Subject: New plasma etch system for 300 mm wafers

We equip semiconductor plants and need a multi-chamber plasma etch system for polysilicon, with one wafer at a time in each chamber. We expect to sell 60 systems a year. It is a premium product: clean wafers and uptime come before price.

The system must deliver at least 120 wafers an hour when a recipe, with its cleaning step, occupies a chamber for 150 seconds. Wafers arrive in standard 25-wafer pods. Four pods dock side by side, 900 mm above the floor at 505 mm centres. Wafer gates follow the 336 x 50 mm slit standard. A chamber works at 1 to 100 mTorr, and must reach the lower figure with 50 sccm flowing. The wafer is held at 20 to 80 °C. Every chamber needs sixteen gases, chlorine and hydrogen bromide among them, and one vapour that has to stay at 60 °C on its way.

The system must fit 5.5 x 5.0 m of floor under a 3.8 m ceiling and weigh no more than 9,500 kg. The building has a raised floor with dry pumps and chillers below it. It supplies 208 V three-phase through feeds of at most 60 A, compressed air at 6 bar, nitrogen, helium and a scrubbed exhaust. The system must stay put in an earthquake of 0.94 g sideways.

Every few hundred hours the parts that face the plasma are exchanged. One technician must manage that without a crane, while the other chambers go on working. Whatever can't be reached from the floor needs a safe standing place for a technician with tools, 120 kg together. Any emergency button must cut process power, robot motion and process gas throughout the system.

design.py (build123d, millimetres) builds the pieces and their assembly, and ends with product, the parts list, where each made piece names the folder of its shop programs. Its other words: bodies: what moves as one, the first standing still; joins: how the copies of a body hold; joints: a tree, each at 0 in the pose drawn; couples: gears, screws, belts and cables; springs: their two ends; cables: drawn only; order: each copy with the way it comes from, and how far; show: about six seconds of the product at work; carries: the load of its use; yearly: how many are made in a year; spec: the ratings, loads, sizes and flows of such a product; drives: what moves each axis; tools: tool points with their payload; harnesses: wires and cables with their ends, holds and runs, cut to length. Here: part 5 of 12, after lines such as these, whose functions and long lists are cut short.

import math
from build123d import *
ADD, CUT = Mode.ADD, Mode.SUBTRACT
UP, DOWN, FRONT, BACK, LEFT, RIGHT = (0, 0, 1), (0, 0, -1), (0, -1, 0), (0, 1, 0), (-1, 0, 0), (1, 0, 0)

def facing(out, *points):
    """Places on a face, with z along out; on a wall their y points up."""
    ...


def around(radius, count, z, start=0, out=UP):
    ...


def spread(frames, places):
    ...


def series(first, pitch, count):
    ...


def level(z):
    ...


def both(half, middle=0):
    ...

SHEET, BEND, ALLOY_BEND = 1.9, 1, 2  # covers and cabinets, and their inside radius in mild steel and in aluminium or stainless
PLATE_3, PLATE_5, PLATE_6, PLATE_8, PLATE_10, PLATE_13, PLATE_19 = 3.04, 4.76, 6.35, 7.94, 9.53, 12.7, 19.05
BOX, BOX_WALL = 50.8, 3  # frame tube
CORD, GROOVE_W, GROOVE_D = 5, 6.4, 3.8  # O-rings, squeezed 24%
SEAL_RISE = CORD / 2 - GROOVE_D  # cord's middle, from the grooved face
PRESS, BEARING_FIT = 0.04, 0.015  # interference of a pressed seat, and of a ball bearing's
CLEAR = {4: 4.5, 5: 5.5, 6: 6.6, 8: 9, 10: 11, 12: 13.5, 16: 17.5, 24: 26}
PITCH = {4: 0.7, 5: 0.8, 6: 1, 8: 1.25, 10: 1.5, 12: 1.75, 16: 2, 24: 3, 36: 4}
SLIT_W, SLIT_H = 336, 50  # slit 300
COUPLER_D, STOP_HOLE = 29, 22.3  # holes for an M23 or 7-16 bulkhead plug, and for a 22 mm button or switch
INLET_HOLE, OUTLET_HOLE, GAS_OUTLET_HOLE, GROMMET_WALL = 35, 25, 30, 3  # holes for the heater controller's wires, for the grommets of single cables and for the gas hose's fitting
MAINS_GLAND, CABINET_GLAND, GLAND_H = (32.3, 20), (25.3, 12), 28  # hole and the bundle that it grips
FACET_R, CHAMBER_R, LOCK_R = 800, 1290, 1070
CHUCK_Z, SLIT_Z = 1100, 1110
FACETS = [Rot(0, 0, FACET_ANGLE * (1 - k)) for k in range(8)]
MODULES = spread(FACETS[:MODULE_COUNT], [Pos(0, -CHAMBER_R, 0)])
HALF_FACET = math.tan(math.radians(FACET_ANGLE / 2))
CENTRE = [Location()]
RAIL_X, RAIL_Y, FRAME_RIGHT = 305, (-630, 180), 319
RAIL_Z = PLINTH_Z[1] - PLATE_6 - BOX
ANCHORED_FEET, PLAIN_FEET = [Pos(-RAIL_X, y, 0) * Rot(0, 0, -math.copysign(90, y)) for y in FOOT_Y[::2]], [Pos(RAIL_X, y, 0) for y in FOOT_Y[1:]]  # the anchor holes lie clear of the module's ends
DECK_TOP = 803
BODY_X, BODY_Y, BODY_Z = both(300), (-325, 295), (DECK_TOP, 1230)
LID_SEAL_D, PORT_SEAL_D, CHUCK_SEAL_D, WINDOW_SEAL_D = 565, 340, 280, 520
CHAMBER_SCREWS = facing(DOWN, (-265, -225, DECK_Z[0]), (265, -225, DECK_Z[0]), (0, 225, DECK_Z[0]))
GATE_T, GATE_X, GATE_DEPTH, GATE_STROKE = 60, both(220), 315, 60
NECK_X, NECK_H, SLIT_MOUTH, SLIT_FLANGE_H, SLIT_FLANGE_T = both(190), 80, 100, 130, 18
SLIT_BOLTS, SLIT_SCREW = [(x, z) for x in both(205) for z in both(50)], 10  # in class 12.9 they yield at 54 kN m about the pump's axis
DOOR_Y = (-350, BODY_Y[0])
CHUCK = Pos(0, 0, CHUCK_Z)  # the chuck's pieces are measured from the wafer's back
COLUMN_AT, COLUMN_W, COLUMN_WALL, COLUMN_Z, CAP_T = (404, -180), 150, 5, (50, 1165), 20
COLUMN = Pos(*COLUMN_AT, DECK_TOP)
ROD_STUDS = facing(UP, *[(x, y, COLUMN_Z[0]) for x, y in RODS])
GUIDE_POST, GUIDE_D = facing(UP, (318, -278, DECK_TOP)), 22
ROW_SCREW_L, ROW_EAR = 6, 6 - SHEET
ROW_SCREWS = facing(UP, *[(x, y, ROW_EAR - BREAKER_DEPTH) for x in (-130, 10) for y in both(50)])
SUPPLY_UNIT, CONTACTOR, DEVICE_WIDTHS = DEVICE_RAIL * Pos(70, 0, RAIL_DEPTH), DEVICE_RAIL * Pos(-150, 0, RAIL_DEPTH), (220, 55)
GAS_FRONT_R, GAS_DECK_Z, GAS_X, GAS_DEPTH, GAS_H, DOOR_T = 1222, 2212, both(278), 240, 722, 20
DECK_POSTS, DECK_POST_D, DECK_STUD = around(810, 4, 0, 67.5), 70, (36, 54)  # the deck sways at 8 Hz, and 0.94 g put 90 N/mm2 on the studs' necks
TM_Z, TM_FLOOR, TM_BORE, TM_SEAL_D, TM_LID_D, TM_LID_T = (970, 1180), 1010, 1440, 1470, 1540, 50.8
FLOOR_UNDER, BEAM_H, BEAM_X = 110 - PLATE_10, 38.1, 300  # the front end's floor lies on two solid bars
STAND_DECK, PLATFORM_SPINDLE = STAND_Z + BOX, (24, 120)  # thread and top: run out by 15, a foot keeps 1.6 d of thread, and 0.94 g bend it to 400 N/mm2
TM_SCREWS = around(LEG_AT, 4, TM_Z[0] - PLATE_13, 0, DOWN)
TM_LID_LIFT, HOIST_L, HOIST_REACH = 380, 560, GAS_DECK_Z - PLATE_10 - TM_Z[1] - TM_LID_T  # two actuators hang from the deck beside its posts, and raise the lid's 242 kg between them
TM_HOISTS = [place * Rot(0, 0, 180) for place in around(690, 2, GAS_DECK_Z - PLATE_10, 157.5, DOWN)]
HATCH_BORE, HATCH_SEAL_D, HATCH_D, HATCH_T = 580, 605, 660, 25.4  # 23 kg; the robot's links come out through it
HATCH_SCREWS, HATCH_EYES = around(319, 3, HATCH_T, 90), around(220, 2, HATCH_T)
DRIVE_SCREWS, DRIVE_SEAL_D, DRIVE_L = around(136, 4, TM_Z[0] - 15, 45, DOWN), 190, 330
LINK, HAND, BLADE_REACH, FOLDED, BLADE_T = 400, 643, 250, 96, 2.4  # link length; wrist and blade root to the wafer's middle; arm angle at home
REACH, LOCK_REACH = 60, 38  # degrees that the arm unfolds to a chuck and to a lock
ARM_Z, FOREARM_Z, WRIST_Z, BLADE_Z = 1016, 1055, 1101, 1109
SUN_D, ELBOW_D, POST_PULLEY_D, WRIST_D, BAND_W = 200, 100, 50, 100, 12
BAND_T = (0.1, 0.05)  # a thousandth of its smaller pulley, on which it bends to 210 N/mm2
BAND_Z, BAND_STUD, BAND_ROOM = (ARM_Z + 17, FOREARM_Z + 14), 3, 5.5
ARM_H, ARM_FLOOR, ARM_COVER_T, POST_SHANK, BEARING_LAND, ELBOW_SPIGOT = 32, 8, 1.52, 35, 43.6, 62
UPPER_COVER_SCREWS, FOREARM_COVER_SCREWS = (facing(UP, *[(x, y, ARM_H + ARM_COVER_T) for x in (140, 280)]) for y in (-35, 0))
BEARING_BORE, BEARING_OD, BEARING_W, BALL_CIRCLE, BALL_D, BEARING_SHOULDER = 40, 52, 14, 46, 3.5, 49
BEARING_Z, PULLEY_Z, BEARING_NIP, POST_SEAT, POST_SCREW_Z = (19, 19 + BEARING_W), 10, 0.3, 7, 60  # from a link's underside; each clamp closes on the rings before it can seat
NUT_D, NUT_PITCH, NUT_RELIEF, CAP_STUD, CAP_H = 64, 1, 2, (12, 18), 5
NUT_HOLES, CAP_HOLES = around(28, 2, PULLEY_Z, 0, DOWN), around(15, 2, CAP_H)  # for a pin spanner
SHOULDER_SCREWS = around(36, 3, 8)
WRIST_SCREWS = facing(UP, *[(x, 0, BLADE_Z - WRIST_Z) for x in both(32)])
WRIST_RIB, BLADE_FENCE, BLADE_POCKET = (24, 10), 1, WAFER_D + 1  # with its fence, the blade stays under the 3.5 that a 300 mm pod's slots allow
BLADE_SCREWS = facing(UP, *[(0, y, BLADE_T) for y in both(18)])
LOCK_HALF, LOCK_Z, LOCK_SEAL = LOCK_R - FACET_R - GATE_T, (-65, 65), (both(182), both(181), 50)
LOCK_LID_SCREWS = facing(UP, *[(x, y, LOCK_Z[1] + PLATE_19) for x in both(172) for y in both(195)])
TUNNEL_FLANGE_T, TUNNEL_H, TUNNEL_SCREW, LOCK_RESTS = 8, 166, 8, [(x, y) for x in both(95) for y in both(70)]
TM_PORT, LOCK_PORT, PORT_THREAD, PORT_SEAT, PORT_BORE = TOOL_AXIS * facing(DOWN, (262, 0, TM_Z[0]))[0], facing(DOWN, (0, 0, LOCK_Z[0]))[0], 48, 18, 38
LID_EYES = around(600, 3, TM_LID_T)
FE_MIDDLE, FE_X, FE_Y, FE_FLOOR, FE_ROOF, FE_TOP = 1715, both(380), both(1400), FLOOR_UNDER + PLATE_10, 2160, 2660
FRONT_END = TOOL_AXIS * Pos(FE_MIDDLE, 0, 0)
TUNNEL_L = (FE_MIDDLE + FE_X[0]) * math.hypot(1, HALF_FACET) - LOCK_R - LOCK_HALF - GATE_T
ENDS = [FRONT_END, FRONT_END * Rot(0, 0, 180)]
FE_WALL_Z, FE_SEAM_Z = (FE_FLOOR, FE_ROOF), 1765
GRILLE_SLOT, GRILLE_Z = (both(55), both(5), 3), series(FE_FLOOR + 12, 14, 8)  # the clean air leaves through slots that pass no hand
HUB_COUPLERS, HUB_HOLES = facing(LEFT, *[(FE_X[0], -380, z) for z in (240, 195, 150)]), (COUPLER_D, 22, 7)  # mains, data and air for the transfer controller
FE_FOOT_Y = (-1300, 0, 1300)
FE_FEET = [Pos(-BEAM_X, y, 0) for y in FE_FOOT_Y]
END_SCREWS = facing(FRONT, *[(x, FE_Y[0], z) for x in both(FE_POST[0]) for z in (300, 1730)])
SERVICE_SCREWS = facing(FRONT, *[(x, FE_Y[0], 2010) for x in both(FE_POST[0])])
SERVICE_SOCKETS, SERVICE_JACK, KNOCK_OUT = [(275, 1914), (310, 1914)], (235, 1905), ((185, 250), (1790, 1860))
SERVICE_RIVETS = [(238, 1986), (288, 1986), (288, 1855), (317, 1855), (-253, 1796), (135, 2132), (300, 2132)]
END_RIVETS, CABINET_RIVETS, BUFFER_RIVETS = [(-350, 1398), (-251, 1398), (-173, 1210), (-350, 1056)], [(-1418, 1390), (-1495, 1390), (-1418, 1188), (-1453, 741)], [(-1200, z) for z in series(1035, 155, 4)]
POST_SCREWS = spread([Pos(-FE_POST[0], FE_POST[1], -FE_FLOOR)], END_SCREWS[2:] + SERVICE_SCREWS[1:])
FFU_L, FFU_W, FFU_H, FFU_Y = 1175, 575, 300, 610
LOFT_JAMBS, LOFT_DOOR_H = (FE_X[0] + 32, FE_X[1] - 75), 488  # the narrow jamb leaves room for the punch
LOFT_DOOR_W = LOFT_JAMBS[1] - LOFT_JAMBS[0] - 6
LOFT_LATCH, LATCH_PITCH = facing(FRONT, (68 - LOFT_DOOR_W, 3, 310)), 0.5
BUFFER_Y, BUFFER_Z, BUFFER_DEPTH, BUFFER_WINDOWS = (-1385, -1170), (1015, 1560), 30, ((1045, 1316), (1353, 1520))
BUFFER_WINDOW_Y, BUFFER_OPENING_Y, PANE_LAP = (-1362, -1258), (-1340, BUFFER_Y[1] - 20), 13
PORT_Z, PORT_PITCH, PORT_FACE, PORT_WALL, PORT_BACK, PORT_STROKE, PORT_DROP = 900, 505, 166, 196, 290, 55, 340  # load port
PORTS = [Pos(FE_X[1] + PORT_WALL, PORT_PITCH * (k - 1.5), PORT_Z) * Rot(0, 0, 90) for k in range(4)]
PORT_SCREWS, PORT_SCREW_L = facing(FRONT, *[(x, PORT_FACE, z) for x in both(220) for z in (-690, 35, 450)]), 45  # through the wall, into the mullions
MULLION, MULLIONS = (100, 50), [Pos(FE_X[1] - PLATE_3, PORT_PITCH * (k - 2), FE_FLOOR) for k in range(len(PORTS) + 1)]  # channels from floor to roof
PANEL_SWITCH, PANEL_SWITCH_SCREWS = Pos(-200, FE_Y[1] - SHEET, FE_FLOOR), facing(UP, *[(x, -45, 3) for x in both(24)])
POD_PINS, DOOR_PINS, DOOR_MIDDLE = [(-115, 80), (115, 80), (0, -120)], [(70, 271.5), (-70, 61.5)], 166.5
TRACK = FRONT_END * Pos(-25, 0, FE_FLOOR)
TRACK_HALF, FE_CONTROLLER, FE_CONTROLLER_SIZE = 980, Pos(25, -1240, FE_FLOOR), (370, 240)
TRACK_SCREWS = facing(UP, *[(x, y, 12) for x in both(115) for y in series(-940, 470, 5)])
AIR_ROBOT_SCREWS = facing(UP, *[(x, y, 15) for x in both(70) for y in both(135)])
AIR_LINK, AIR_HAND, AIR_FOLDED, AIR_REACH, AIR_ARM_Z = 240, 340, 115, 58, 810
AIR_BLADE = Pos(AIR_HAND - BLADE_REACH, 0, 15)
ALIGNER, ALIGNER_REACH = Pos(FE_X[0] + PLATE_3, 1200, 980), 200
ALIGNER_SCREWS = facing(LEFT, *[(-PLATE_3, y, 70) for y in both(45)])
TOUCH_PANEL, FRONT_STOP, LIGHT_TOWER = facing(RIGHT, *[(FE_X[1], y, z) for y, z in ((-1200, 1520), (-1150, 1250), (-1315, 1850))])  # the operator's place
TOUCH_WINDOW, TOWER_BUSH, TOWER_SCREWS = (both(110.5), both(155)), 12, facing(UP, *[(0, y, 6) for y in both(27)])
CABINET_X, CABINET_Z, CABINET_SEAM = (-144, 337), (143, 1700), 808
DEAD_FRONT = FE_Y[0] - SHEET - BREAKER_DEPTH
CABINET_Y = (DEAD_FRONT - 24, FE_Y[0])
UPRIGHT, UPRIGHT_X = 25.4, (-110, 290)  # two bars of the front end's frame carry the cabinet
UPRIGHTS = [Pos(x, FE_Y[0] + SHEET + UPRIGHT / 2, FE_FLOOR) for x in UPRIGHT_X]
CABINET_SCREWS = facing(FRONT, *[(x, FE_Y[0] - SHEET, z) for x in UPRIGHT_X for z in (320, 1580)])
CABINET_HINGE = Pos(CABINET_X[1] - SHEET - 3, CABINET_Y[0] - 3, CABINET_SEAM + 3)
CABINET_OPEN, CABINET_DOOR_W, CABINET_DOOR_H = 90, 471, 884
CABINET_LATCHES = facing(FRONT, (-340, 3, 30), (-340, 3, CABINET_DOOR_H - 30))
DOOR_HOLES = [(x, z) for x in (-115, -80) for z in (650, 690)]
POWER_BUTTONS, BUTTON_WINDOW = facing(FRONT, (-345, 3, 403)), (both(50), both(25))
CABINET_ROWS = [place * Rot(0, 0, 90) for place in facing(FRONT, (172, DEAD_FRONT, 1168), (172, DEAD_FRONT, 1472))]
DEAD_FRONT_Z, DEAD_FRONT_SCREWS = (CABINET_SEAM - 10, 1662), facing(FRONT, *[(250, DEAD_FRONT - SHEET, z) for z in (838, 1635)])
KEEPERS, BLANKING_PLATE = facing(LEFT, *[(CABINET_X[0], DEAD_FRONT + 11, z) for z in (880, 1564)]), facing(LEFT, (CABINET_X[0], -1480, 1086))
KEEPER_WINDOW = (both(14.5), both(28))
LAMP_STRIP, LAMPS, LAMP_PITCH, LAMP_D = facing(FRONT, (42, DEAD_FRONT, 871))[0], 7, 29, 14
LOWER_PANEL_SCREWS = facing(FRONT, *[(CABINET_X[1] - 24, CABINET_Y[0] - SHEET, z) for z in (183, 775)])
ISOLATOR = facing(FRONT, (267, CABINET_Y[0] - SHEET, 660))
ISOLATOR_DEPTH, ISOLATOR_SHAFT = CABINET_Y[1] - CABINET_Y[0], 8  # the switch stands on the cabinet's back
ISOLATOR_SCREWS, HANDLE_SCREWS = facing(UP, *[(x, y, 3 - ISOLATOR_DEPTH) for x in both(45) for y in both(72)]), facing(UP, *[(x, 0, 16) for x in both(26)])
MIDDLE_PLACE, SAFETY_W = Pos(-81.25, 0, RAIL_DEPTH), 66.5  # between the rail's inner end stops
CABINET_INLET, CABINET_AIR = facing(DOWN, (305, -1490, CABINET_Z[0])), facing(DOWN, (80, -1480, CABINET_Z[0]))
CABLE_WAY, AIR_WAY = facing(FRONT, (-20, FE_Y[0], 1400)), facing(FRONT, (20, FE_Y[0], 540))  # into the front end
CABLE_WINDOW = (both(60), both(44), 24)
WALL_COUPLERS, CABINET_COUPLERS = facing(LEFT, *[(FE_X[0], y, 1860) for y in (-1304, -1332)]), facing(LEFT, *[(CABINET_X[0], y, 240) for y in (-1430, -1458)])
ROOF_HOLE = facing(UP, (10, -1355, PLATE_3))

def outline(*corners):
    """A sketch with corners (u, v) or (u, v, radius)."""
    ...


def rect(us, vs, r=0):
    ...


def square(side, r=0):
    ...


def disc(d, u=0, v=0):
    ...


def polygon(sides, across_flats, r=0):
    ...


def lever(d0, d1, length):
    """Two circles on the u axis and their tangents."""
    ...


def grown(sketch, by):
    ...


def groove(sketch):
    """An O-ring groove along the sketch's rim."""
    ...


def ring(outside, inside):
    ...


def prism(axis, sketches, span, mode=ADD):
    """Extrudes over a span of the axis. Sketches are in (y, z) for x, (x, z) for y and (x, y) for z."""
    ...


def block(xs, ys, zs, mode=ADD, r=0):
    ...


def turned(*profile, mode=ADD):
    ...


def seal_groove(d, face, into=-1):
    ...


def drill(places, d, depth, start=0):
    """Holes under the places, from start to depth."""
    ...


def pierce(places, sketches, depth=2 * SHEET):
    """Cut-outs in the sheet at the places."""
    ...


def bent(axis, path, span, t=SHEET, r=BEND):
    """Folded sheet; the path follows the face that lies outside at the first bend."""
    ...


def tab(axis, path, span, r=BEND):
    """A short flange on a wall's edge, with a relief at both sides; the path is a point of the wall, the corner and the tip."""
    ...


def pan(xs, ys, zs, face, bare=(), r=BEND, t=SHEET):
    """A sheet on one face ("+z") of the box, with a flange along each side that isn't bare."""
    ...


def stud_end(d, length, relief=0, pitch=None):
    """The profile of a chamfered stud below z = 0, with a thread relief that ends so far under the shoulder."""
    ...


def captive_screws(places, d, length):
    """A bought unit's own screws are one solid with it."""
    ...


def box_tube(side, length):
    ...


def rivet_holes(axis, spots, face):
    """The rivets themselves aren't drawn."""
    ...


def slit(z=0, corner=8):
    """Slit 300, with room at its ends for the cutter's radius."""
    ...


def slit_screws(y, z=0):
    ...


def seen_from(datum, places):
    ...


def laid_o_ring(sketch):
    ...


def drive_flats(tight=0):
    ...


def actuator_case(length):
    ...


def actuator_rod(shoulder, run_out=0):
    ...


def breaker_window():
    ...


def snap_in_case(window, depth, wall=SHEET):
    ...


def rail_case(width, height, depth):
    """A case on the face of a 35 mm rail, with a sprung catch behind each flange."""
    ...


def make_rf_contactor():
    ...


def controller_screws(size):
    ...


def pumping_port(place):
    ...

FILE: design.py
def make_transfer_chamber():
    with BuildPart() as body:
        prism("z", polygon(8, 2 * FACET_R), TM_Z)
        prism("z", disc(TM_BORE), (TM_FLOOR, TM_Z[1]), CUT)
        prism("z", disc(150), TM_Z, CUT)
        pierce(spread(FACETS, facing(FRONT, (0, -FACET_R, SLIT_Z))), [slit()], 110)
        seal_groove(TM_SEAL_D, TM_Z[1])
        seal_groove(DRIVE_SEAL_D, TM_Z[0], 1)
        drill(spread(FACETS, slit_screws(-FACET_R, SLIT_Z)), SLIT_SCREW, 32)
        drill(TM_SCREWS, 12, 42)
        drill(DRIVE_SCREWS, 8, 35)
        drill(spread([Pos(0, 0, TM_Z[1])], DECK_POSTS), DECK_STUD[0], DECK_STUD[1] + 10)
        pumping_port(TM_PORT)
    return body.part


def make_transfer_lid():
    with BuildPart() as lid:
        prism("z", ring(TM_LID_D, HATCH_BORE), (0, TM_LID_T))
        seal_groove(HATCH_SEAL_D, TM_LID_T)
        drill(spread([level(TM_LID_T)], HATCH_SCREWS), 8, 46)
        drill(seen_from(level(TM_Z[1]), TM_HOISTS), 12, -HOIST_REACH, -HOIST_REACH - 28)
        drill(LID_EYES, 16, 30)
    return lid.part


def make_hoist_actuator():
    return actuator_case(HOIST_L)


def make_hoist_actuator_rod():
    return actuator_rod(HOIST_REACH, TM_LID_LIFT)


def make_transfer_hatch():
    with BuildPart() as hatch:
        prism("z", disc(HATCH_D), (0, HATCH_T))
        drill(HATCH_SCREWS, CLEAR[8], HATCH_T)
        drill(HATCH_EYES, 10, 15)  # for two lifting handles
    return hatch.part


def lock_room():
    return rect(both(SLIT_W / 2 + 6), both(170), 40)


def make_load_lock():
    with BuildPart() as body:
        block(NECK_X, both(LOCK_HALF), LOCK_Z)
        prism("z", [rect(GATE_X, both(SLIT_FLANGE_T / 2, y)) for y in both(LOCK_HALF - SLIT_FLANGE_T / 2)], LOCK_Z)
        prism("z", lock_room(), (-SLIT_H / 2, LOCK_Z[1]), CUT)
        prism("y", slit(), both(LOCK_HALF), CUT)
        prism("z", [disc(10, *rest) for rest in LOCK_RESTS], (-SLIT_H / 2, 0))
        pumping_port(LOCK_PORT)
        drill(slit_screws(LOCK_HALF - SLIT_FLANGE_T), CLEAR[SLIT_SCREW], SLIT_FLANGE_T)
        drill(slit_screws(-LOCK_HALF), TUNNEL_SCREW, SLIT_FLANGE_T)
        drill(LOCK_LID_SCREWS, 8, 40)
        prism("z", groove(rect(*LOCK_SEAL)), (LOCK_Z[1] - GROOVE_D, LOCK_Z[1]), CUT)
    return body.part


def make_lock_lid():
    with BuildPart() as lid:
        block(NECK_X, both(LOCK_HALF - 1), (LOCK_Z[1], LOCK_Z[1] + PLATE_19), r=10)
        drill(LOCK_LID_SCREWS, CLEAR[8], PLATE_19)
    return lid.part


def make_lock_seal():
    return laid_o_ring(rect(*LOCK_SEAL))


def tunnel_mouth():
    """The air robot's forearm comes in under its blade."""
    return rect(both(SLIT_W / 2 + 6), both(TUNNEL_H / 2 - 10), 17)


def make_lock_tunnel():
    with BuildPart() as tunnel:
        prism("z", outline(*[(x, -TUNNEL_L - HALF_FACET * x) for x in NECK_X], (NECK_X[1], 0), (NECK_X[0], 0)), both(TUNNEL_H / 2))
        block(GATE_X, (-TUNNEL_FLANGE_T, 0), both(TUNNEL_H / 2))
        prism("y", tunnel_mouth(), (-2 * TUNNEL_L, -TUNNEL_FLANGE_T), CUT)
        prism("y", slit(), (-2 * TUNNEL_L, 0), CUT)
        drill(slit_screws(-TUNNEL_FLANGE_T), CLEAR[TUNNEL_SCREW], TUNNEL_FLANGE_T)
    return tunnel.part


# ---------------------------------------------------------------- Vacuum robot
def make_robot_drive():
    with BuildPart() as case:
        turned((0, -DRIVE_L), (120, -DRIVE_L), (120, -15), (150, -15), (150, 0), (70.1, 0), (70.1, -145), (0, -145))
        captive_screws(seen_from(level(TM_Z[0]), DRIVE_SCREWS), 8, 30)
    return case.part


def make_robot_drive_quill():
    with BuildPart() as quill:
        turned((0, -140), (70, -140), (70, 20), (50.05, 20), (50.05, -110), (0, -110))
    return quill.part


def make_robot_outer_shaft():
    with BuildPart() as shaft:
        turned((0, TM_Z[0] - 110 - ARM_Z), (50, TM_Z[0] - 110 - ARM_Z), (50, 0), (20.05, 0), (20.05, -120), (0, -120))
        drill(SHOULDER_SCREWS, 6, 24)
    return shaft.part


def make_robot_inner_shaft():
    with BuildPart() as shaft:
        prism("z", disc(40), (-120, 16))
        prism("z", drive_flats(), (16, 21))
        prism("z", disc(6), (4, 21), CUT)
    return shaft.part


def arm_web(d0, d1):
    """The metal that is left between the band's two runs keeps a link from twisting."""
    ends = [(x, (d0 + (d1 - d0) * x / LINK) / 2 - BAND_ROOM) for x in (d0 / 2 + 20, LINK - d1 / 2 - 12)]
    return outline(*[(x, -half, 6) for x, half in ends], *[(x, half, 6) for x, half in ends[::-1]])


def arm_shell(outside, room, screws):
    """A link, with a pocket for each pulley and a channel for each run of its band."""
    prism("z", outside, (0, ARM_H))
    prism("z", room, (ARM_FLOOR, ARM_H), CUT)
    drill(screws, 4, 14)


def arm_cover(outside, screws, pulley_d, *holes):
    """Its fork slides round the pulley at the link's far end."""
    with BuildPart() as cover:
        prism("z", outside - [rect((LINK - pulley_d / 2 - 1, 2 * LINK), both(pulley_d / 2 + 1), pulley_d / 2), rect((LINK + 15, 2 * LINK), both(LINK)), *holes], (ARM_H, ARM_H + ARM_COVER_T))
        drill(screws, CLEAR[4], ARM_COVER_T)
    return cover.part


def upper_arm_plan(wall=12):
    return lever(SUN_D + 2 * wall, ELBOW_D + 2 * wall, LINK)


def upper_arm_room():
    return upper_arm_plan(BAND_ROOM) - arm_web(SUN_D, ELBOW_D)


def forearm_plan(wall=10):
    return lever(ELBOW_SPIGOT + 2 * wall, WRIST_D + 2 * wall, LINK)


def forearm_room():
    return forearm_plan(BAND_ROOM) - arm_web(POST_PULLEY_D, WRIST_D)


def make_upper_arm():
    with BuildPart() as arm:
        arm_shell(upper_arm_plan(), upper_arm_room(), UPPER_COVER_SCREWS)
        prism("z", disc(BEARING_LAND, LINK), (ARM_FLOOR, BEARING_Z[0]))
        prism("z", [disc(42), disc(8, LINK)], (0, BEARING_Z[0]), CUT)
        drill([Pos(LINK, 0, BEARING_Z[0])], POST_SHANK, POST_SEAT)
        drill(SHOULDER_SCREWS, CLEAR[6], ARM_FLOOR)
    return arm.part


def make_upper_arm_cover():
    return arm_cover(upper_arm_plan(), UPPER_COVER_SCREWS, ELBOW_D, disc(13))


def stud_hole(d, z, angle):
    """The band's stud drives in it, and stays within the wrap over the whole reach; the studs aren't drawn."""
    drill(around(d / 2, 1, z + BAND_W / 2, angle, RIGHT), BAND_STUD, 2.5, -1)


def make_sun_pulley():
    with BuildPart() as pulley:
        prism("z", ring(SUN_D, CLEAR[6]), (16, 30))
        prism("z", drive_flats(), (16, 22), CUT)
        stud_hole(SUN_D, BAND_Z[0] - ARM_Z, 180 - REACH / 2)
    return pulley.part


def bearing_housing(top, thread):
    """A pulley's inside from below: the nut's thread and its relief, the outer rings' seat, and their shoulder."""
    mouth, seat, relief = BEARING_Z[0] + BEARING_NIP, (BEARING_OD - BEARING_FIT) / 2, NUT_D / 2 + 0.3
    return [(thread / 2, PULLEY_Z), (thread / 2, mouth - NUT_RELIEF), (relief, mouth - NUT_RELIEF), (relief, mouth), (seat, mouth), (seat, BEARING_Z[1]), (BEARING_SHOULDER / 2, BEARING_Z[1]), (BEARING_SHOULDER / 2, top)]


def elbow_pulley(thread=NUT_D):
    seat, spigot = FOREARM_Z - ARM_Z, (ELBOW_SPIGOT + 2 * PRESS) / 2
    with BuildPart() as pulley:
        turned(*bearing_housing(seat + ARM_FLOOR, thread), (spigot, seat + ARM_FLOOR), (spigot, seat), (ELBOW_D / 2, seat), (ELBOW_D / 2, PULLEY_Z))
        stud_hole(ELBOW_D, BAND_Z[0] - ARM_Z, 2 * FOLDED - REACH)
    return pulley.part


def make_elbow_pulley():
    return elbow_pulley()


def make_bearing_nut():
    """It clamps a pair's outer rings against the pulley's shoulder."""
    bore, r, nose, top = BEARING_SHOULDER / 2, NUT_D / 2, NUT_D / 2 - 1.5, BEARING_Z[0]
    with BuildPart() as nut:
        turned((bore, PULLEY_Z), (r, PULLEY_Z), (r, top - NUT_RELIEF), (nose, top - 0.5), (nose, top), (bore, top))
        drill(NUT_HOLES, 3, 4)
    return nut.part


def make_bearing_cap():
    """It clamps the wrist pair's inner rings on the forearm's stub, which closes their ground-in preload."""
    with BuildPart() as cap:
        turned(*stud_end(*CAP_STUD), (BEARING_LAND / 2, 0), (BEARING_LAND / 2, CAP_H), (0, CAP_H))
        drill(CAP_HOLES, 4, CAP_H)
    return cap.part


def make_elbow_post():
    """Its screw draws the shoulder down on the elbow pair's inner rings, which closes their ground-in preload."""
    shank, seat, land, (low, high), top = (POST_SHANK + PRESS) / 2, (BEARING_BORE + BEARING_FIT) / 2, BEARING_LAND / 2, BEARING_Z, 66
    step, tip = low + BEARING_NIP, low + BEARING_NIP - POST_SEAT
    with BuildPart() as post:
        turned((0, tip), (shank - 0.5, tip), (shank, tip + 1), (shank, step), (seat, step), (seat, high), (land, high), (land, 52), (POST_PULLEY_D / 2, 52), (POST_PULLEY_D / 2, top), (0, top))
        drill([level(top)], CLEAR[8], top)
        drill([level(top)], 15, top - POST_SCREW_Z)
        stud_hole(POST_PULLEY_D, BAND_Z[1] - ARM_Z, 180 - 2 * FOLDED + REACH)
    return post.part


def make_forearm():
    with BuildPart() as arm:
        arm_shell(forearm_plan(), forearm_room(), FOREARM_COVER_SCREWS)
        prism("z", disc(ELBOW_SPIGOT), (0, ARM_FLOOR), CUT)
        prism("z", disc(BEARING_LAND, LINK), (ARM_FLOOR, BEARING_Z[0]))
        prism("z", disc(BEARING_BORE + BEARING_FIT, LINK), (BEARING_Z[0], ARM_H))
        prism("z", disc(CAP_STUD[0], LINK), (0, ARM_H), CUT)
    return arm.part


def make_forearm_cover():
    return arm_cover(forearm_plan(), FOREARM_COVER_SCREWS, WRIST_D)


def wrist_pulley(thread=NUT_D):
    top = WRIST_Z - FOREARM_Z
    with BuildPart() as pulley:
        turned(*bearing_housing(top, thread), (WRIST_D / 2, top), (WRIST_D / 2, PULLEY_Z))
        drill(spread([level(top)], WRIST_SCREWS), 5, 20)
        stud_hole(WRIST_D, BAND_Z[1] - FOREARM_Z, REACH / 2 - FOLDED)
    return pulley.part


def make_wrist_pulley():
    return wrist_pulley()


def make_arm_bearing_inner():
    with BuildPart() as inner:
        prism("z", ring(BEARING_LAND, BEARING_BORE), (0, BEARING_W))
        with Locations((0, 0, BEARING_W / 4), (0, 0, 3 * BEARING_W / 4)):
            Torus(BALL_CIRCLE / 2, BALL_D / 2)
    return inner.part


def make_arm_bearing_outer():
    with BuildPart() as outer:
        prism("z", ring(BEARING_OD, BEARING_SHOULDER - 1), (0, BEARING_W))
        with Locations((0, 0, BEARING_W / 4), (0, 0, 3 * BEARING_W / 4)):
            Torus(BALL_CIRCLE / 2, BALL_D / 2 + 0.02, mode=CUT)
    return outer.part


def band(d0, d1, t):
    """The tension screw that joins its ends stays in one straight run; it is one solid with the band."""
    lean = math.degrees(math.asin((d1 - d0) / 2 / LINK))
    with BuildPart() as belt:
        prism("z", lever(d0 + 2 * t, d1 + 2 * t, LINK) - lever(d0, d1, LINK), (0, BAND_W))
        prism("z", Rot(0, 0, lean) * rect(both(15, LINK / 2), both(2.5, d0 / 2)), (0, BAND_W))
    return belt.part


def make_upper_band():
    return band(SUN_D, ELBOW_D, BAND_T[0])


def make_forearm_band():
    return band(POST_PULLEY_D, WRIST_D, BAND_T[1])


def wrist_plan():
    return lever(84, 60, HAND - BLADE_REACH)


def wrist_rib():
    return rect((42, HAND - BLADE_REACH - 26), both(WRIST_RIB[0] / 2), 6)


def make_wrist_plate():
    reach, thick = HAND - BLADE_REACH, BLADE_Z - WRIST_Z
    with BuildPart() as plate:
        prism("z", wrist_plan(), (0, thick))
        prism("z", wrist_rib(), (thick, thick + WRIST_RIB[1]))
        drill(WRIST_SCREWS, CLEAR[5], thick)
        drill(spread([Pos(reach, 0, thick)], BLADE_SCREWS), 4, 12)
    return plate.part


def blade_root():
    return rect(both(20), both(30))


def blade_pads():
    return [disc(8, BLADE_REACH - 120), *[disc(8, BLADE_REACH + 110, y) for y in both(50)]]


def blade(stock=0):
    tip, top, pocket = BLADE_REACH + 154, BLADE_T + BLADE_FENCE, disc(BLADE_POCKET, BLADE_REACH)
    with BuildPart() as fork:
        prism("z", outline((-20, -30, 5), (100, -30, 40), (170, -65, 40), (tip, -65, 5), (tip, -35, 5), (200, -35, 30), (200, 35, 30), (tip, 35, 5), (tip, 65, 5), (170, 65, 40), (100, 30, 40), (-20, 30, 5)), (-stock, top))
        prism("z", [pocket, blade_root()], (BLADE_T + stock, top), CUT)  # the pocket's rim, at the root and both tips, keeps the wafer from sliding
        prism("z", pocket - blade_pads(), (BLADE_T - 0.5, top), CUT)  # it lies on the pads alone
        drill(BLADE_SCREWS, CLEAR[4], BLADE_T + stock, -stock)
    return fork.part


def make_blade():
    return blade()


# ---------------------------------------------------------------- Front end
def make_front_end_floor():
    with BuildPart() as floor:
        block(FE_X, FE_Y, (FLOOR_UNDER, FE_FLOOR), r=4)
        drill(seen_from(FRONT_END, spread(ENDS, FE_FEET)), CLEAR[PLATFORM_SPINDLE[0]], 0, -FE_FLOOR)
        drill(seen_from(FRONT_END, spread([TRACK], TRACK_SCREWS)), 8, 25)
        drill(spread([FE_CONTROLLER], controller_screws(FE_CONTROLLER_SIZE)), 6, 15)
        drill(spread([PANEL_SWITCH], PANEL_SWITCH_SCREWS), 5, 15)
    return floor.part


def make_floor_beam():
    with BuildPart() as beam:
        block(both(BOX / 2), both(FE_Y[1] - 20), (0, BEAM_H))
        prism("z", [disc(PLATFORM_SPINDLE[0], 0, y) for y in FE_FOOT_Y], (0, BEAM_H), CUT)
    return beam.part


def mullion_section():
    (width, depth), half = MULLION, MULLION[0] / 2
    return rect((-depth, 0), both(half)) - rect((-width, -PLATE_8), both(half - PLATE_8))


def mullion_screws():
    return [screw for screw in seen_from(MULLIONS[1], spread(PORTS, PORT_SCREWS)) if abs(screw.position.Y) < MULLION[0]]


def make_port_mullion():
    with BuildPart() as mullion:
        prism("z", mullion_section(), (0, FE_ROOF - FE_FLOOR))
        drill(mullion_screws(), 8, PORT_SCREW_L)
    return mullion.part


def make_cabinet_upright():
    with BuildPart() as upright:
        prism("z", square(UPRIGHT), (0, FE_ROOF - FE_FLOOR))
        drill(seen_from(UPRIGHTS[0], CABINET_SCREWS[:2]), 8, 2 * UPRIGHT)
    return upright.part


def make_front_end_post():
    with BuildPart() as post:
        box_tube(BOX, FE_ROOF - FE_FLOOR)
        drill(POST_SCREWS, 5, 8)
    return post.part


def long_wall(span, rows, shut):
    """A wall with a grille along its foot, but for the places that stay shut."""
    columns = [y for y in series(-2.5 * PORT_PITCH, PORT_PITCH / 4, 21) if all(abs(y - place.position.Y) > 100 for place in shut)]
    block(span, both(FE_Y[1] - SHEET), FE_WALL_Z)
    prism("x", [Pos(y, z) * rect(*GRILLE_SLOT) for y in columns for z in rows], span, CUT)


def make_back_wall():
    span, lock_y = (FE_X[0], FE_X[0] + PLATE_3), (FE_MIDDLE + FE_X[0]) * HALF_FACET
    with BuildPart() as wall:
        long_wall(span, GRILLE_Z, HUB_COUPLERS)
        for place, d in zip(HUB_COUPLERS, HUB_HOLES):
            drill([place], d, PLATE_3)
        prism("x", [rect(both(192, y), both(TUNNEL_H / 2 - 8, SLIT_Z), 8) for y in both(lock_y)], span, CUT)
        prism("x", rect(BUFFER_OPENING_Y, (BUFFER_Z[0] + 20, BUFFER_Z[1] - 20), 8), span, CUT)
        drill(spread([ALIGNER], ALIGNER_SCREWS), CLEAR[6], PLATE_3)
        drill(WALL_COUPLERS, 22, PLATE_3)
    return wall.part


def make_port_wall():
    with BuildPart() as wall:
        long_wall((FE_X[1] - PLATE_3, FE_X[1]), GRILLE_Z[:3], MULLIONS)
        pierce(spread(PORTS, facing(FRONT, (0, PORT_WALL, 0))), [outline((-65, -705, 5), (65, -705, 5), (65, 0), (195, 0, 5), (195, 335, 5), (-195, 335, 5), (-195, 0, 5), (-65, 0))])
        drill(spread(PORTS, PORT_SCREWS), CLEAR[8], PORT_SCREW_L)
        pierce([TOUCH_PANEL], [rect(*TOUCH_WINDOW)])
        drill([FRONT_STOP], STOP_HOLE, PLATE_3)
        drill([LIGHT_TOWER], TOWER_BUSH + 0.5, PLATE_3)
        drill(spread([LIGHT_TOWER], TOWER_SCREWS), 4, 10)
    return wall.part


def cable_ways():
    pierce(CABLE_WAY, [rect(*CABLE_WINDOW)])
    pierce(AIR_WAY, [disc(24)])


def end_sheet():
    block(FE_X, (FE_Y[0], FE_Y[0] + SHEET), (FE_FLOOR, FE_SEAM_Z - 2))
    drill(END_SCREWS, CLEAR[5], SHEET)


def make_end_panel():
    with BuildPart() as panel:
        end_sheet()
        drill(CABINET_SCREWS, CLEAR[8], 6)
        drill(spread(ISOLATOR, ISOLATOR_SCREWS), 6, 10)
        rivet_holes("y", END_RIVETS, FE_Y[0])
        cable_ways()
    return panel.part


def make_access_panel():
    """The way in to the air robot, at the end away from the cabinet."""
    with BuildPart() as panel:
        end_sheet()
    return panel.part


def make_panel_switch():
    with BuildPart() as switch:
        block(both(15), (-80, -10), (0, 30), r=3)
        prism("y", disc(10, 0, 18), (-10, 0))  # plunger, as the panel presses it in
        block(both(32), both(10, PANEL_SWITCH_SCREWS[0].position.Y), (0, 3))
        captive_screws(PANEL_SWITCH_SCREWS, 5, 12)
    return switch.part


def make_service_panel():
    span, (left, right), (low, top) = (FE_Y[0], FE_Y[0] + SHEET), *KNOCK_OUT
    with BuildPart() as panel:
        block(FE_X, span, (FE_SEAM_Z + 2, FE_ROOF - 2))
        prism("y", [rect(both(10, x), both(16, z), 4) for x, z in SERVICE_SOCKETS] + [disc(14, *SERVICE_JACK)], span, CUT)
        prism("y", rect(*KNOCK_OUT, 3) - rect((left + 2, right - 2), (low + 2, top + 10)), span, CUT)
        rivet_holes("y", SERVICE_RIVETS, FE_Y[0])
        drill(SERVICE_SCREWS, CLEAR[5], SHEET)
    return panel.part


def make_front_end_roof():
    with BuildPart() as roof:
        block(FE_X, FE_Y, (0, PLATE_3), r=4)
        prism("z", [rect(both(FFU_W / 2 - 20), both(FFU_L / 2 - 20, y), 5) for y in both(FFU_Y)], (0, PLATE_3), CUT)
        drill(ROOF_HOLE, OUTLET_HOLE, PLATE_3)
    return roof.part


def make_fan_filter_unit():
    with BuildPart() as unit:
        block(both(FFU_W / 2), both(FFU_L / 2), (0, FFU_H))
        prism("z", ring(266, 110), (FFU_H - 60, FFU_H), CUT)
    return unit.part


def make_filter_loft_side():
    x, (near, far), narrow, wide = FE_X[0], FE_Y, LOFT_JAMBS[0], -LOFT_JAMBS[1]
    with BuildPart() as side:
        bent("z", [(narrow, near + 12.8), (narrow, near), (x, near), (x, far), (wide, far), (wide, far - 26)], (FE_ROOF + PLATE_3, FE_TOP))  # the latch turns behind the short lip
    return side.part


def door_leaf(width, height):
    """A shallow pan; the hinge's axis is z and the front looks to -y."""
    pan((-width, -3), (3, 3 + DOOR_T), (0, height), "-y")


def make_filter_loft_door():
    with BuildPart() as door:
        door_leaf(LOFT_DOOR_W, LOFT_DOOR_H)
        drill(LOFT_LATCH, 20, SHEET)
        block((-LOFT_DOOR_W, SHEET - LOFT_DOOR_W), (15, 25), both(65, LOFT_LATCH[0].position.Z), CUT)
    return door.part


def hinge_leaf(length, side):
    """One leaf of a continuous hinge; the fixed one (side 1) carries the pin."""
    knuckle = length / 7
    with BuildPart() as leaf:
        block((side * 1.5, side * 3), (3.5, 22), (0, length))
        for k in range(side < 0, 7, 2):
            span = (k * knuckle + 0.1, (k + 1) * knuckle - 0.1)
            prism("z", [disc(5.8), rect((side * 1.5, side * 3), (0, 4))], span)
        prism("z", disc(2.8 if side > 0 else 2.9), (0.1, length - 0.1), ADD if side > 0 else CUT)
    return leaf.part


def make_loft_hinge():
    return hinge_leaf(LOFT_DOOR_H, 1)


def make_loft_hinge_leaf():
    return hinge_leaf(LOFT_DOOR_H, -1)


def make_latch_barrel():
    with BuildPart() as barrel:
        turned((5.05, -13), (10, -13), (10, 0), (16, 0), (15, 4), (5.05, 4))
        prism("z", ring(12, 10 - PRESS), (-2, 1))  # the sealing ring, which keeps the knob as it is set
    return barrel.part


def make_latch_knob():
    with BuildPart() as knob:
        turned((0, -13), (5, -13), (5, 4), (14, 4), (14, 10), (0, 10))
        block(both(4), (-34, 16), (10, 28), r=3)
        prism("z", square(7), (-16, -13))
    return knob.part


def latch_cam(reach):
    with BuildPart() as cam:
        prism("z", Rot(0, 0, 180) * lever(26, 16, reach - 8) - square(7), (-16, -13))
    return cam.part


def make_long_latch_cam():
    return latch_cam(78)


def make_short_latch_cam():
    return latch_cam(40)


def make_buffer_cover():
    outside = FE_X[0] - BUFFER_DEPTH
    with BuildPart() as cover:
        pan((outside, FE_X[0]), BUFFER_Y, BUFFER_Z, "-x")
        prism("x", [rect(BUFFER_WINDOW_Y, span, 6) for span in BUFFER_WINDOWS], (outside, outside + SHEET), CUT)
        rivet_holes("x", BUFFER_RIVETS, outside)
    return cover.part


def make_buffer_pane():
    inside = FE_X[0] - BUFFER_DEPTH + SHEET
    with BuildPart() as pane:
        prism("x", rect((BUFFER_WINDOW_Y[0] - PANE_LAP, BUFFER_WINDOW_Y[1] + PANE_LAP), (BUFFER_WINDOWS[0][0] - PANE_LAP, BUFFER_WINDOWS[1][1] + PANE_LAP), 3), (inside, inside + 3))
    return pane.part


def make_load_port():
    with BuildPart() as frame:
        prism("y", rect(both(235), (-735, 485)) - rect(both(184), both(155, DOOR_MIDDLE)), (PORT_FACE, PORT_WALL))
        block(both(225), (-260, PORT_FACE), (-140, -25))
        block(both(200), (60, PORT_FACE), (-735, -140))
        block(both(60), (PORT_WALL, PORT_BACK), (-700, -400))  # door lift
        block(both(40.1), (261.9, 282.1), (-700, -400), CUT)
        block(both(60.1), (-170, 100), (-40, -25), CUT)
        captive_screws(PORT_SCREWS, 8, PORT_SCREW_L)
    return frame.part


def make_port_stage():
    with BuildPart() as stage:
        prism("z", [disc(12, *pin) for pin in POD_PINS], (0, 13))  # kinematic pins of a 300 mm load port
        fillet(stage.edges().group_by(Axis.Z)[-1], 5)
        block(both(175), (-170, 130), (-25, 0), r=20)
        block(both(60), both(100), (-40, -25))
    return stage.part


def make_port_lift():
    with BuildPart() as arm:
        block(both(40), (262, 282), (-440, 200))
        block(both(40), (242, 262), (130, 200))
        prism("y", rect(both(20.1), both(15.1, DOOR_MIDDLE)), (242, 282), CUT)
    return arm.part


def make_port_door():
    with BuildPart() as door:
        prism("y", rect(both(182.5), both(153.5, DOOR_MIDDLE), 8), (PORT_FACE, PORT_FACE + 20))
        prism("y", rect(both(20), both(15, DOOR_MIDDLE)), (PORT_FACE + 20, 260))
        prism("y", [disc(9, *pin) for pin in DOOR_PINS] + [disc(5, x, DOOR_MIDDLE) for x in both(129)], (PORT_FACE - 11, PORT_FACE))
        prism("y", [rect(both(2.5, x), both(6.5, DOOR_MIDDLE), 1) for x in both(129)], (PORT_FACE - 11, PORT_FACE - 7))  # latch keys
    return door.part


def make_pod():
    with BuildPart() as pod:
        prism("z", outline((-195, -175, 110), (195, -175, 110), (195, PORT_FACE - 1), (-195, PORT_FACE - 1)), (0, 325))
        prism("z", outline((-165, -168, 120), (165, -168, 120), (165, PORT_FACE), (-165, PORT_FACE)), (25, 310), CUT)
        prism("y", rect(both(183), both(154, DOOR_MIDDLE)), (PORT_FACE - 21, PORT_FACE), CUT)
        prism("y", [rect(both(15, x), (42 + 10 * k, 44 + 10 * k)) for x in both(150) for k in range(25)], (-45, 60))  # shelves
        prism("z", square(60), (325, 338))
        prism("z", square(142, 6), (338, 344))
        prism("z", [disc(12.2, *pin) for pin in POD_PINS], (0, 14.5), CUT)
    return pod.part


def make_pod_door():
    with BuildPart() as door:
        prism("y", rect(both(182.5), both(153.5, DOOR_MIDDLE), 8), (PORT_FACE - 20, PORT_FACE))
        prism("y", [disc(9, *pin) for pin in DOOR_PINS] + [rect(both(2.65, x), both(7, DOOR_MIDDLE)) for x in both(129)], (PORT_FACE - 12, PORT_FACE), CUT)
    return door.part


def make_track():
    with BuildPart() as track:
        block(both(130), both(TRACK_HALF), (0, 12))
        block(both(90), both(TRACK_HALF), (12, 65))
        prism("z", [rect(both(90), both(15, y)) for y in both(TRACK_HALF - 15)], (65, 90))  # end stops
        captive_screws(TRACK_SCREWS, 8, 20)
    return track.part


def make_track_carriage():
    with BuildPart() as carriage:
        prism("y", rect(both(105), (-60, 0)) - rect(both(90.1), (-60, -25)), both(160))
        drill(AIR_ROBOT_SCREWS, 8, 35)
    return carriage.part


def make_air_robot_base():
    with BuildPart() as base:
        block(both(105), both(155), (0, 15), r=20)
        turned((0, 15), (104, 15), (104, 600, 10), (60.1, 600), (60.1, 220), (0, 220))
        captive_screws(AIR_ROBOT_SCREWS, 8, 30)
    return base.part


def make_air_robot_column():
    with BuildPart() as column:
        turned((0, 400), (60, 400), (60, AIR_ARM_Z - 2), (25.05, AIR_ARM_Z - 2), (25.05, AIR_ARM_Z - 20), (0, AIR_ARM_Z - 20))
    return column.part


def air_link(d0, d1, thick):
    with BuildPart() as link:
        prism("z", lever(d0, d1, AIR_LINK), (0, thick))
        prism("z", disc(50), (-20, 0))
        prism("z", disc(50.1, AIR_LINK), (thick - 18, thick), CUT)
    return link.part


def make_air_robot_upper_arm():
    return air_link(120, 90, 45)


def make_air_robot_forearm():
    return air_link(90, 72, 35)


def make_air_robot_wrist():
    with BuildPart() as wrist:
        prism("z", lever(72, 60, AIR_BLADE.position.X), (0, AIR_BLADE.position.Z))
        prism("z", disc(50), (-20, 0))
        drill(spread([AIR_BLADE], BLADE_SCREWS), 4, 14)
    return wrist.part


def make_aligner():
    with BuildPart() as unit:
        block((0, ALIGNER_REACH + 50), both(65), (0, 100))
        prism("y", outline((10, 100), (35, 100), (35, 150), (65, 150), (65, 170), (10, 170)), both(20))  # notch sensor
        prism("z", disc(20.1, ALIGNER_REACH), (70, 100), CUT)
        drill(ALIGNER_SCREWS, 6, 20)
    return unit.part


def make_aligner_chuck():
    with BuildPart() as chuck:
        turned((0, 70), (10, 70), (10, 124), (28, 124), (28, 130), (0, 130))
    return chuck.part


def make_touch_panel():
    with BuildPart() as unit:
        snap_in_case(TOUCH_WINDOW, 55, PLATE_3)
        prism("z", grown(rect(*TOUCH_WINDOW), 10), (0, 6))
        block(both(130), both(82), (5, 6), CUT)  # screen
    return unit.part

def make_light_tower():
    """Foot, lamps and cap are one solid."""
    out, base, segment, count = 60, 50, 45, 3
    with BuildPart() as tower:
        turned((0, -10), (TOWER_BUSH / 2, -10), (TOWER_BUSH / 2, 0), (35, 0), (35, 6), (11, 6), (11, out), (0, out))
        prism("y", disc(48, 0, out), (-20, base + count * segment + 12))
        for k in range(count):
            prism("y", disc(50, 0, out), both(segment / 2 - 1, base + segment * (k + 0.5)))
        captive_screws(TOWER_SCREWS, 4, 12)
    return tower.part


# ---------------------------------------------------------------- Power cabinet
def make_power_cabinet():
    right, front, top = CABINET_X[1], CABINET_Y[0], CABINET_Z[1]
    with BuildPart() as case:
        pan(CABINET_X, CABINET_Y, CABINET_Z, "+y")
        for screw in LOWER_PANEL_SCREWS:
            tab("z", [(right, front + 10), (right, front), (right - 36, front)], both(20, screw.position.Z))
        for screw in DEAD_FRONT_SCREWS:
            block((right - SHEET, right), (front, DEAD_FRONT), both(20, screw.position.Z), CUT)
            tab("z", [(right, DEAD_FRONT + 10), (right, DEAD_FRONT), (screw.position.X - 10, DEAD_FRONT)], both(18, screw.position.Z))
        pierce(KEEPERS + BLANKING_PLATE, [rect(*KEEPER_WINDOW)])
        block(both(32, CABINET_HINGE.position.X + CABINET_LATCHES[1].position.X), (front + 12.8, front + 17), (top - SHEET, top), CUT)  # keeper
        drill(LOWER_PANEL_SCREWS + DEAD_FRONT_SCREWS, 4, 6)
        drill(CABINET_SCREWS, CLEAR[8], SHEET)
        drill(spread(ISOLATOR, ISOLATOR_SCREWS), 4, 6)
        drill(spread(CABINET_ROWS, ROW_SCREWS), 4, ROW_SCREW_L)
        drill(CABINET_INLET, CABINET_GLAND[0], SHEET)
        drill(CABINET_AIR, 7, SHEET)
        drill(CABINET_COUPLERS, 22, SHEET)
        rivet_holes("x", CABINET_RIVETS, CABINET_X[0])
        cable_ways()
    return case.part


def make_earth_stud():
    """Stud, toothed washer and nut are one solid."""
    with BuildPart() as post:
        turned((0, 0), (10, 0), (10, 1.5), (7, 1.5), (7, 3), (3, 3), (3, 4.5), (6, 4.5), (6, 6), (3, 6), (3, 16), (0, 16))
        prism("z", polygon(6, 10), (6, 11))
    return post.part


def make_drive_contactor():
    return make_rf_contactor()


def make_safety_controller():
    with BuildPart() as unit:
        rail_case(SAFETY_W, 100, 85)
        block(both(SAFETY_W / 2), both(28), (85, 110))
    return unit.part


def make_system_computer():
    with BuildPart() as unit:
        rail_case(DEVICE_WIDTHS[0], 124, 70)
        prism("z", [rect(both(1.5, 10 * k), both(62)) for k in range(-10, 11)], (70, 88))  # cooling fins
    return unit.part


def make_network_switch():
    with BuildPart() as unit:
        rail_case(DEVICE_WIDTHS[1], 124, 90)
    return unit.part


def lamp_row(d):
    return [disc(d, LAMP_PITCH * k) for k in range(LAMPS)]


def make_lamp_strip():
    with BuildPart() as strip:
        block((-10, LAMP_PITCH * (LAMPS - 1) + 10), both(10), (-5, 0))
        prism("z", lamp_row(LAMP_D), (0, SHEET + 1.5))
    return strip.part


def make_blanking_plate():
    with BuildPart() as plate:
        snap_in_case(KEEPER_WINDOW, 12)
    return plate.part


def make_dead_front_keeper():
    """Its slot takes the dead front's edge."""
    back = KEEPERS[0].position.Y - DEAD_FRONT
    with BuildPart() as keeper:
        snap_in_case(KEEPER_WINDOW, 14)
        block((back, back + SHEET), both(30), (-14, -3), CUT)
    return keeper.part


def make_dead_front():
    span = (DEAD_FRONT - SHEET, DEAD_FRONT)
    with BuildPart() as panel:
        block((CABINET_X[0] + 3, CABINET_X[1] - 3), span, DEAD_FRONT_Z)
        pierce(CABINET_ROWS, [breaker_window()])
        pierce([LAMP_STRIP], lamp_row(LAMP_D + 0.5))
        drill(DEAD_FRONT_SCREWS, CLEAR[4], SHEET)
    return panel.part


def make_cabinet_lower_panel():
    with BuildPart() as panel:
        prism("y", rect(CABINET_X, (CABINET_Z[0], CABINET_SEAM), 3), (CABINET_Y[0] - SHEET, CABINET_Y[0]))
        drill(LOWER_PANEL_SCREWS, CLEAR[4], SHEET)
        drill(ISOLATOR, STOP_HOLE, SHEET)
        drill(spread(ISOLATOR, HANDLE_SCREWS), 4, 20)
    return panel.part


def make_cabinet_door():
    with BuildPart() as door:
        door_leaf(CABINET_DOOR_W, CABINET_DOOR_H)
        drill(CABINET_LATCHES, 20, SHEET)
        block(both(40, CABINET_LATCHES[0].position.X), (15, 25), (0, CABINET_DOOR_H), CUT)
        pierce(POWER_BUTTONS, [rect(*BUTTON_WINDOW)])
        prism("y", [disc(6, *hole) for hole in DOOR_HOLES], (3, 3 + SHEET), CUT)
    return door.part


def make_power_buttons():
    with BuildPart() as unit:
        snap_in_case(BUTTON_WINDOW, 20)
        prism("z", [disc(22, x) for x in both(24)], (3, 9))
    return unit.part


def make_cabinet_hinge():
    return hinge_leaf(CABINET_DOOR_H, 1)


def make_cabinet_hinge_leaf():
    return hinge_leaf(CABINET_DOOR_H, -1)


def make_thumb_screw():
    with BuildPart() as screw:
        turned((0, -8), (2, -8), (2, 0), (8, 0), (8, 4), (14, 4), (14, 14, 2), (0, 14))
    return screw.part


def make_isolator_handle():
    with BuildPart() as handle:
        turned((0, -16), (11, -16), (11, 0), (40, 0), (38, 16), (0, 16))
        block(both(9), (-48, 34), (16, 42), r=6)
        prism("z", square(ISOLATOR_SHAFT + 0.3), (-16, 0), CUT)
        captive_screws(HANDLE_SCREWS, 4, 20)
    return handle.part


def make_isolator():
    with BuildPart() as switch:
        block(both(55), both(65), (-ISOLATOR_DEPTH, -45))
        block(both(55), both(79), (-ISOLATOR_DEPTH, 3 - ISOLATOR_DEPTH))
        prism("z", square(ISOLATOR_SHAFT), (-45, -2))
        captive_screws(ISOLATOR_SCREWS, 4, 6)
    return switch.part


# ---------------------------------------------------------------- Parts list
STEEL, SHEET_STEEL, STAINLESS, CLEAN_STEEL = "mild steel S235", "steel DC01", "stainless steel 304", "stainless steel 316L"
BILLET, SHEET_ALLOY, TUBE_ALLOY, ALUMINA = "aluminium 6061-T6", "aluminium 5052-H32", "aluminium 6063-T6", "ceramic Al2O3"
WHITE, CREAM, NAVY, RUST_RED, CERAMIC = "#ebebee paint", "#f1efe6 paint", "#1f2b3a paint", "#b0503a plastic", "#f0ead8 plastic"
PIECES, PLACES = {}, {}


def on(owners, *places, under=Location()):
    """The copies of a piece: its places in each of the units that own it."""
    places = [place for group in places for place in (group if isinstance(group, list) else [group])] or [Location()]
    return [(owner, owner * under * place) for owner in (owners if isinstance(owners, list) else [owners]) for place in places]


def made(name, material, finish, copies=None, **more):
    PIECES[name] = {"folder": name.lower().replace(" ", "_"), "material": material, "finish": finish, **more}
    PLACES[name] = copies or on(MODULES)


def bought(name, unit, material, finish, grams, copies=None, **more):
    PIECES[name] = {"bought": unit, "material": material, "finish": finish, "grams": grams, **more}
    PLACES[name] = copies or on(MODULES)


def standard(name, size, copies, material=STAINLESS, finish="stainless"):
    PIECES[name] = {"bought": size, "material": material, "finish": finish}
    PLACES[name] = copies


def o_ring(name, d, copies, rubber="FFKM"):
    standard(name, f"ORING {d - CORD}x{CORD}", copies, f"rubber {rubber}", "black rubber")


def threads(places, d, depth, start=0, male=False, pitch=None):
    return [{"male": male, "d": d, "pitch": pitch or PITCH[d], "from": list((place * Pos(0, 0, -start)).position), "to": list((place * Pos(0, 0, -depth)).position)} for place in places]


def stud(d, depth, start=0, pitch=None):
    return threads(CENTRE, d, depth, start, True, pitch)


def captive(places, d, length, flange=3):
    return threads(places, d, length, flange, True)


# Module frame
made("Plinth", STEEL, NAVY)
made("Frame rail", STEEL, NAVY, on(MODULES, [Pos(x, 0, RAIL_Z) for x in both(RAIL_X)]))
made("Frame side", "structural steel S355", NAVY)
made("Frame deck", STEEL, NAVY, threads=threads(spread([COLUMN], ROD_STUDS), 16, COLUMN_Z[0] + PLATE_19, COLUMN_Z[0]) + threads(GUIDE_POST, 12, PLATE_19))
bought("Anchored foot", "levelling foot M16 x 80 with lock nut, on a seismic anchor plate, 800 kg", "steel", "blackened steel", 2180, on(MODULES, ANCHORED_FEET), threads=stud(16, -112, -RAIL_Z))
bought("Levelling foot", "levelling foot M16 x 80 with lock nut, solid pad 64, 800 kg", "steel", "zinc steel", 690, on(MODULES, PLAIN_FEET), threads=stud(16, -112, -RAIL_Z))

# Chamber and chuck
made("Chamber body", BILLET, "#77797c anodised")
standard("Chamber screw", "ISO4762 M10x35", on(MODULES, CHAMBER_SCREWS))
bought("Wall heater", "flexible tubular heater 8.5 x 8.5, 208 V 3 kW, with terminal box, thermocouple and thermal cut-out", STAINLESS, "stainless", 980, on(MODULES, level(DECK_TOP)))
made("Liner", BILLET, CERAMIC, on(MODULES, level(BODY_Z[1])))
o_ring("Lid seal", LID_SEAL_D, on(MODULES, level(BODY_Z[1] + SEAL_RISE)))
made("Chuck bowl", BILLET, "#77797c anodised", on(MODULES, CHUCK))
bought("Door seal", "O-ring 390 x 5, FFKM", "rubber FFKM", "black rubber", 48, on(MODULES, facing(FRONT, (0, DOOR_Y[1] - SEAL_RISE, 0))))
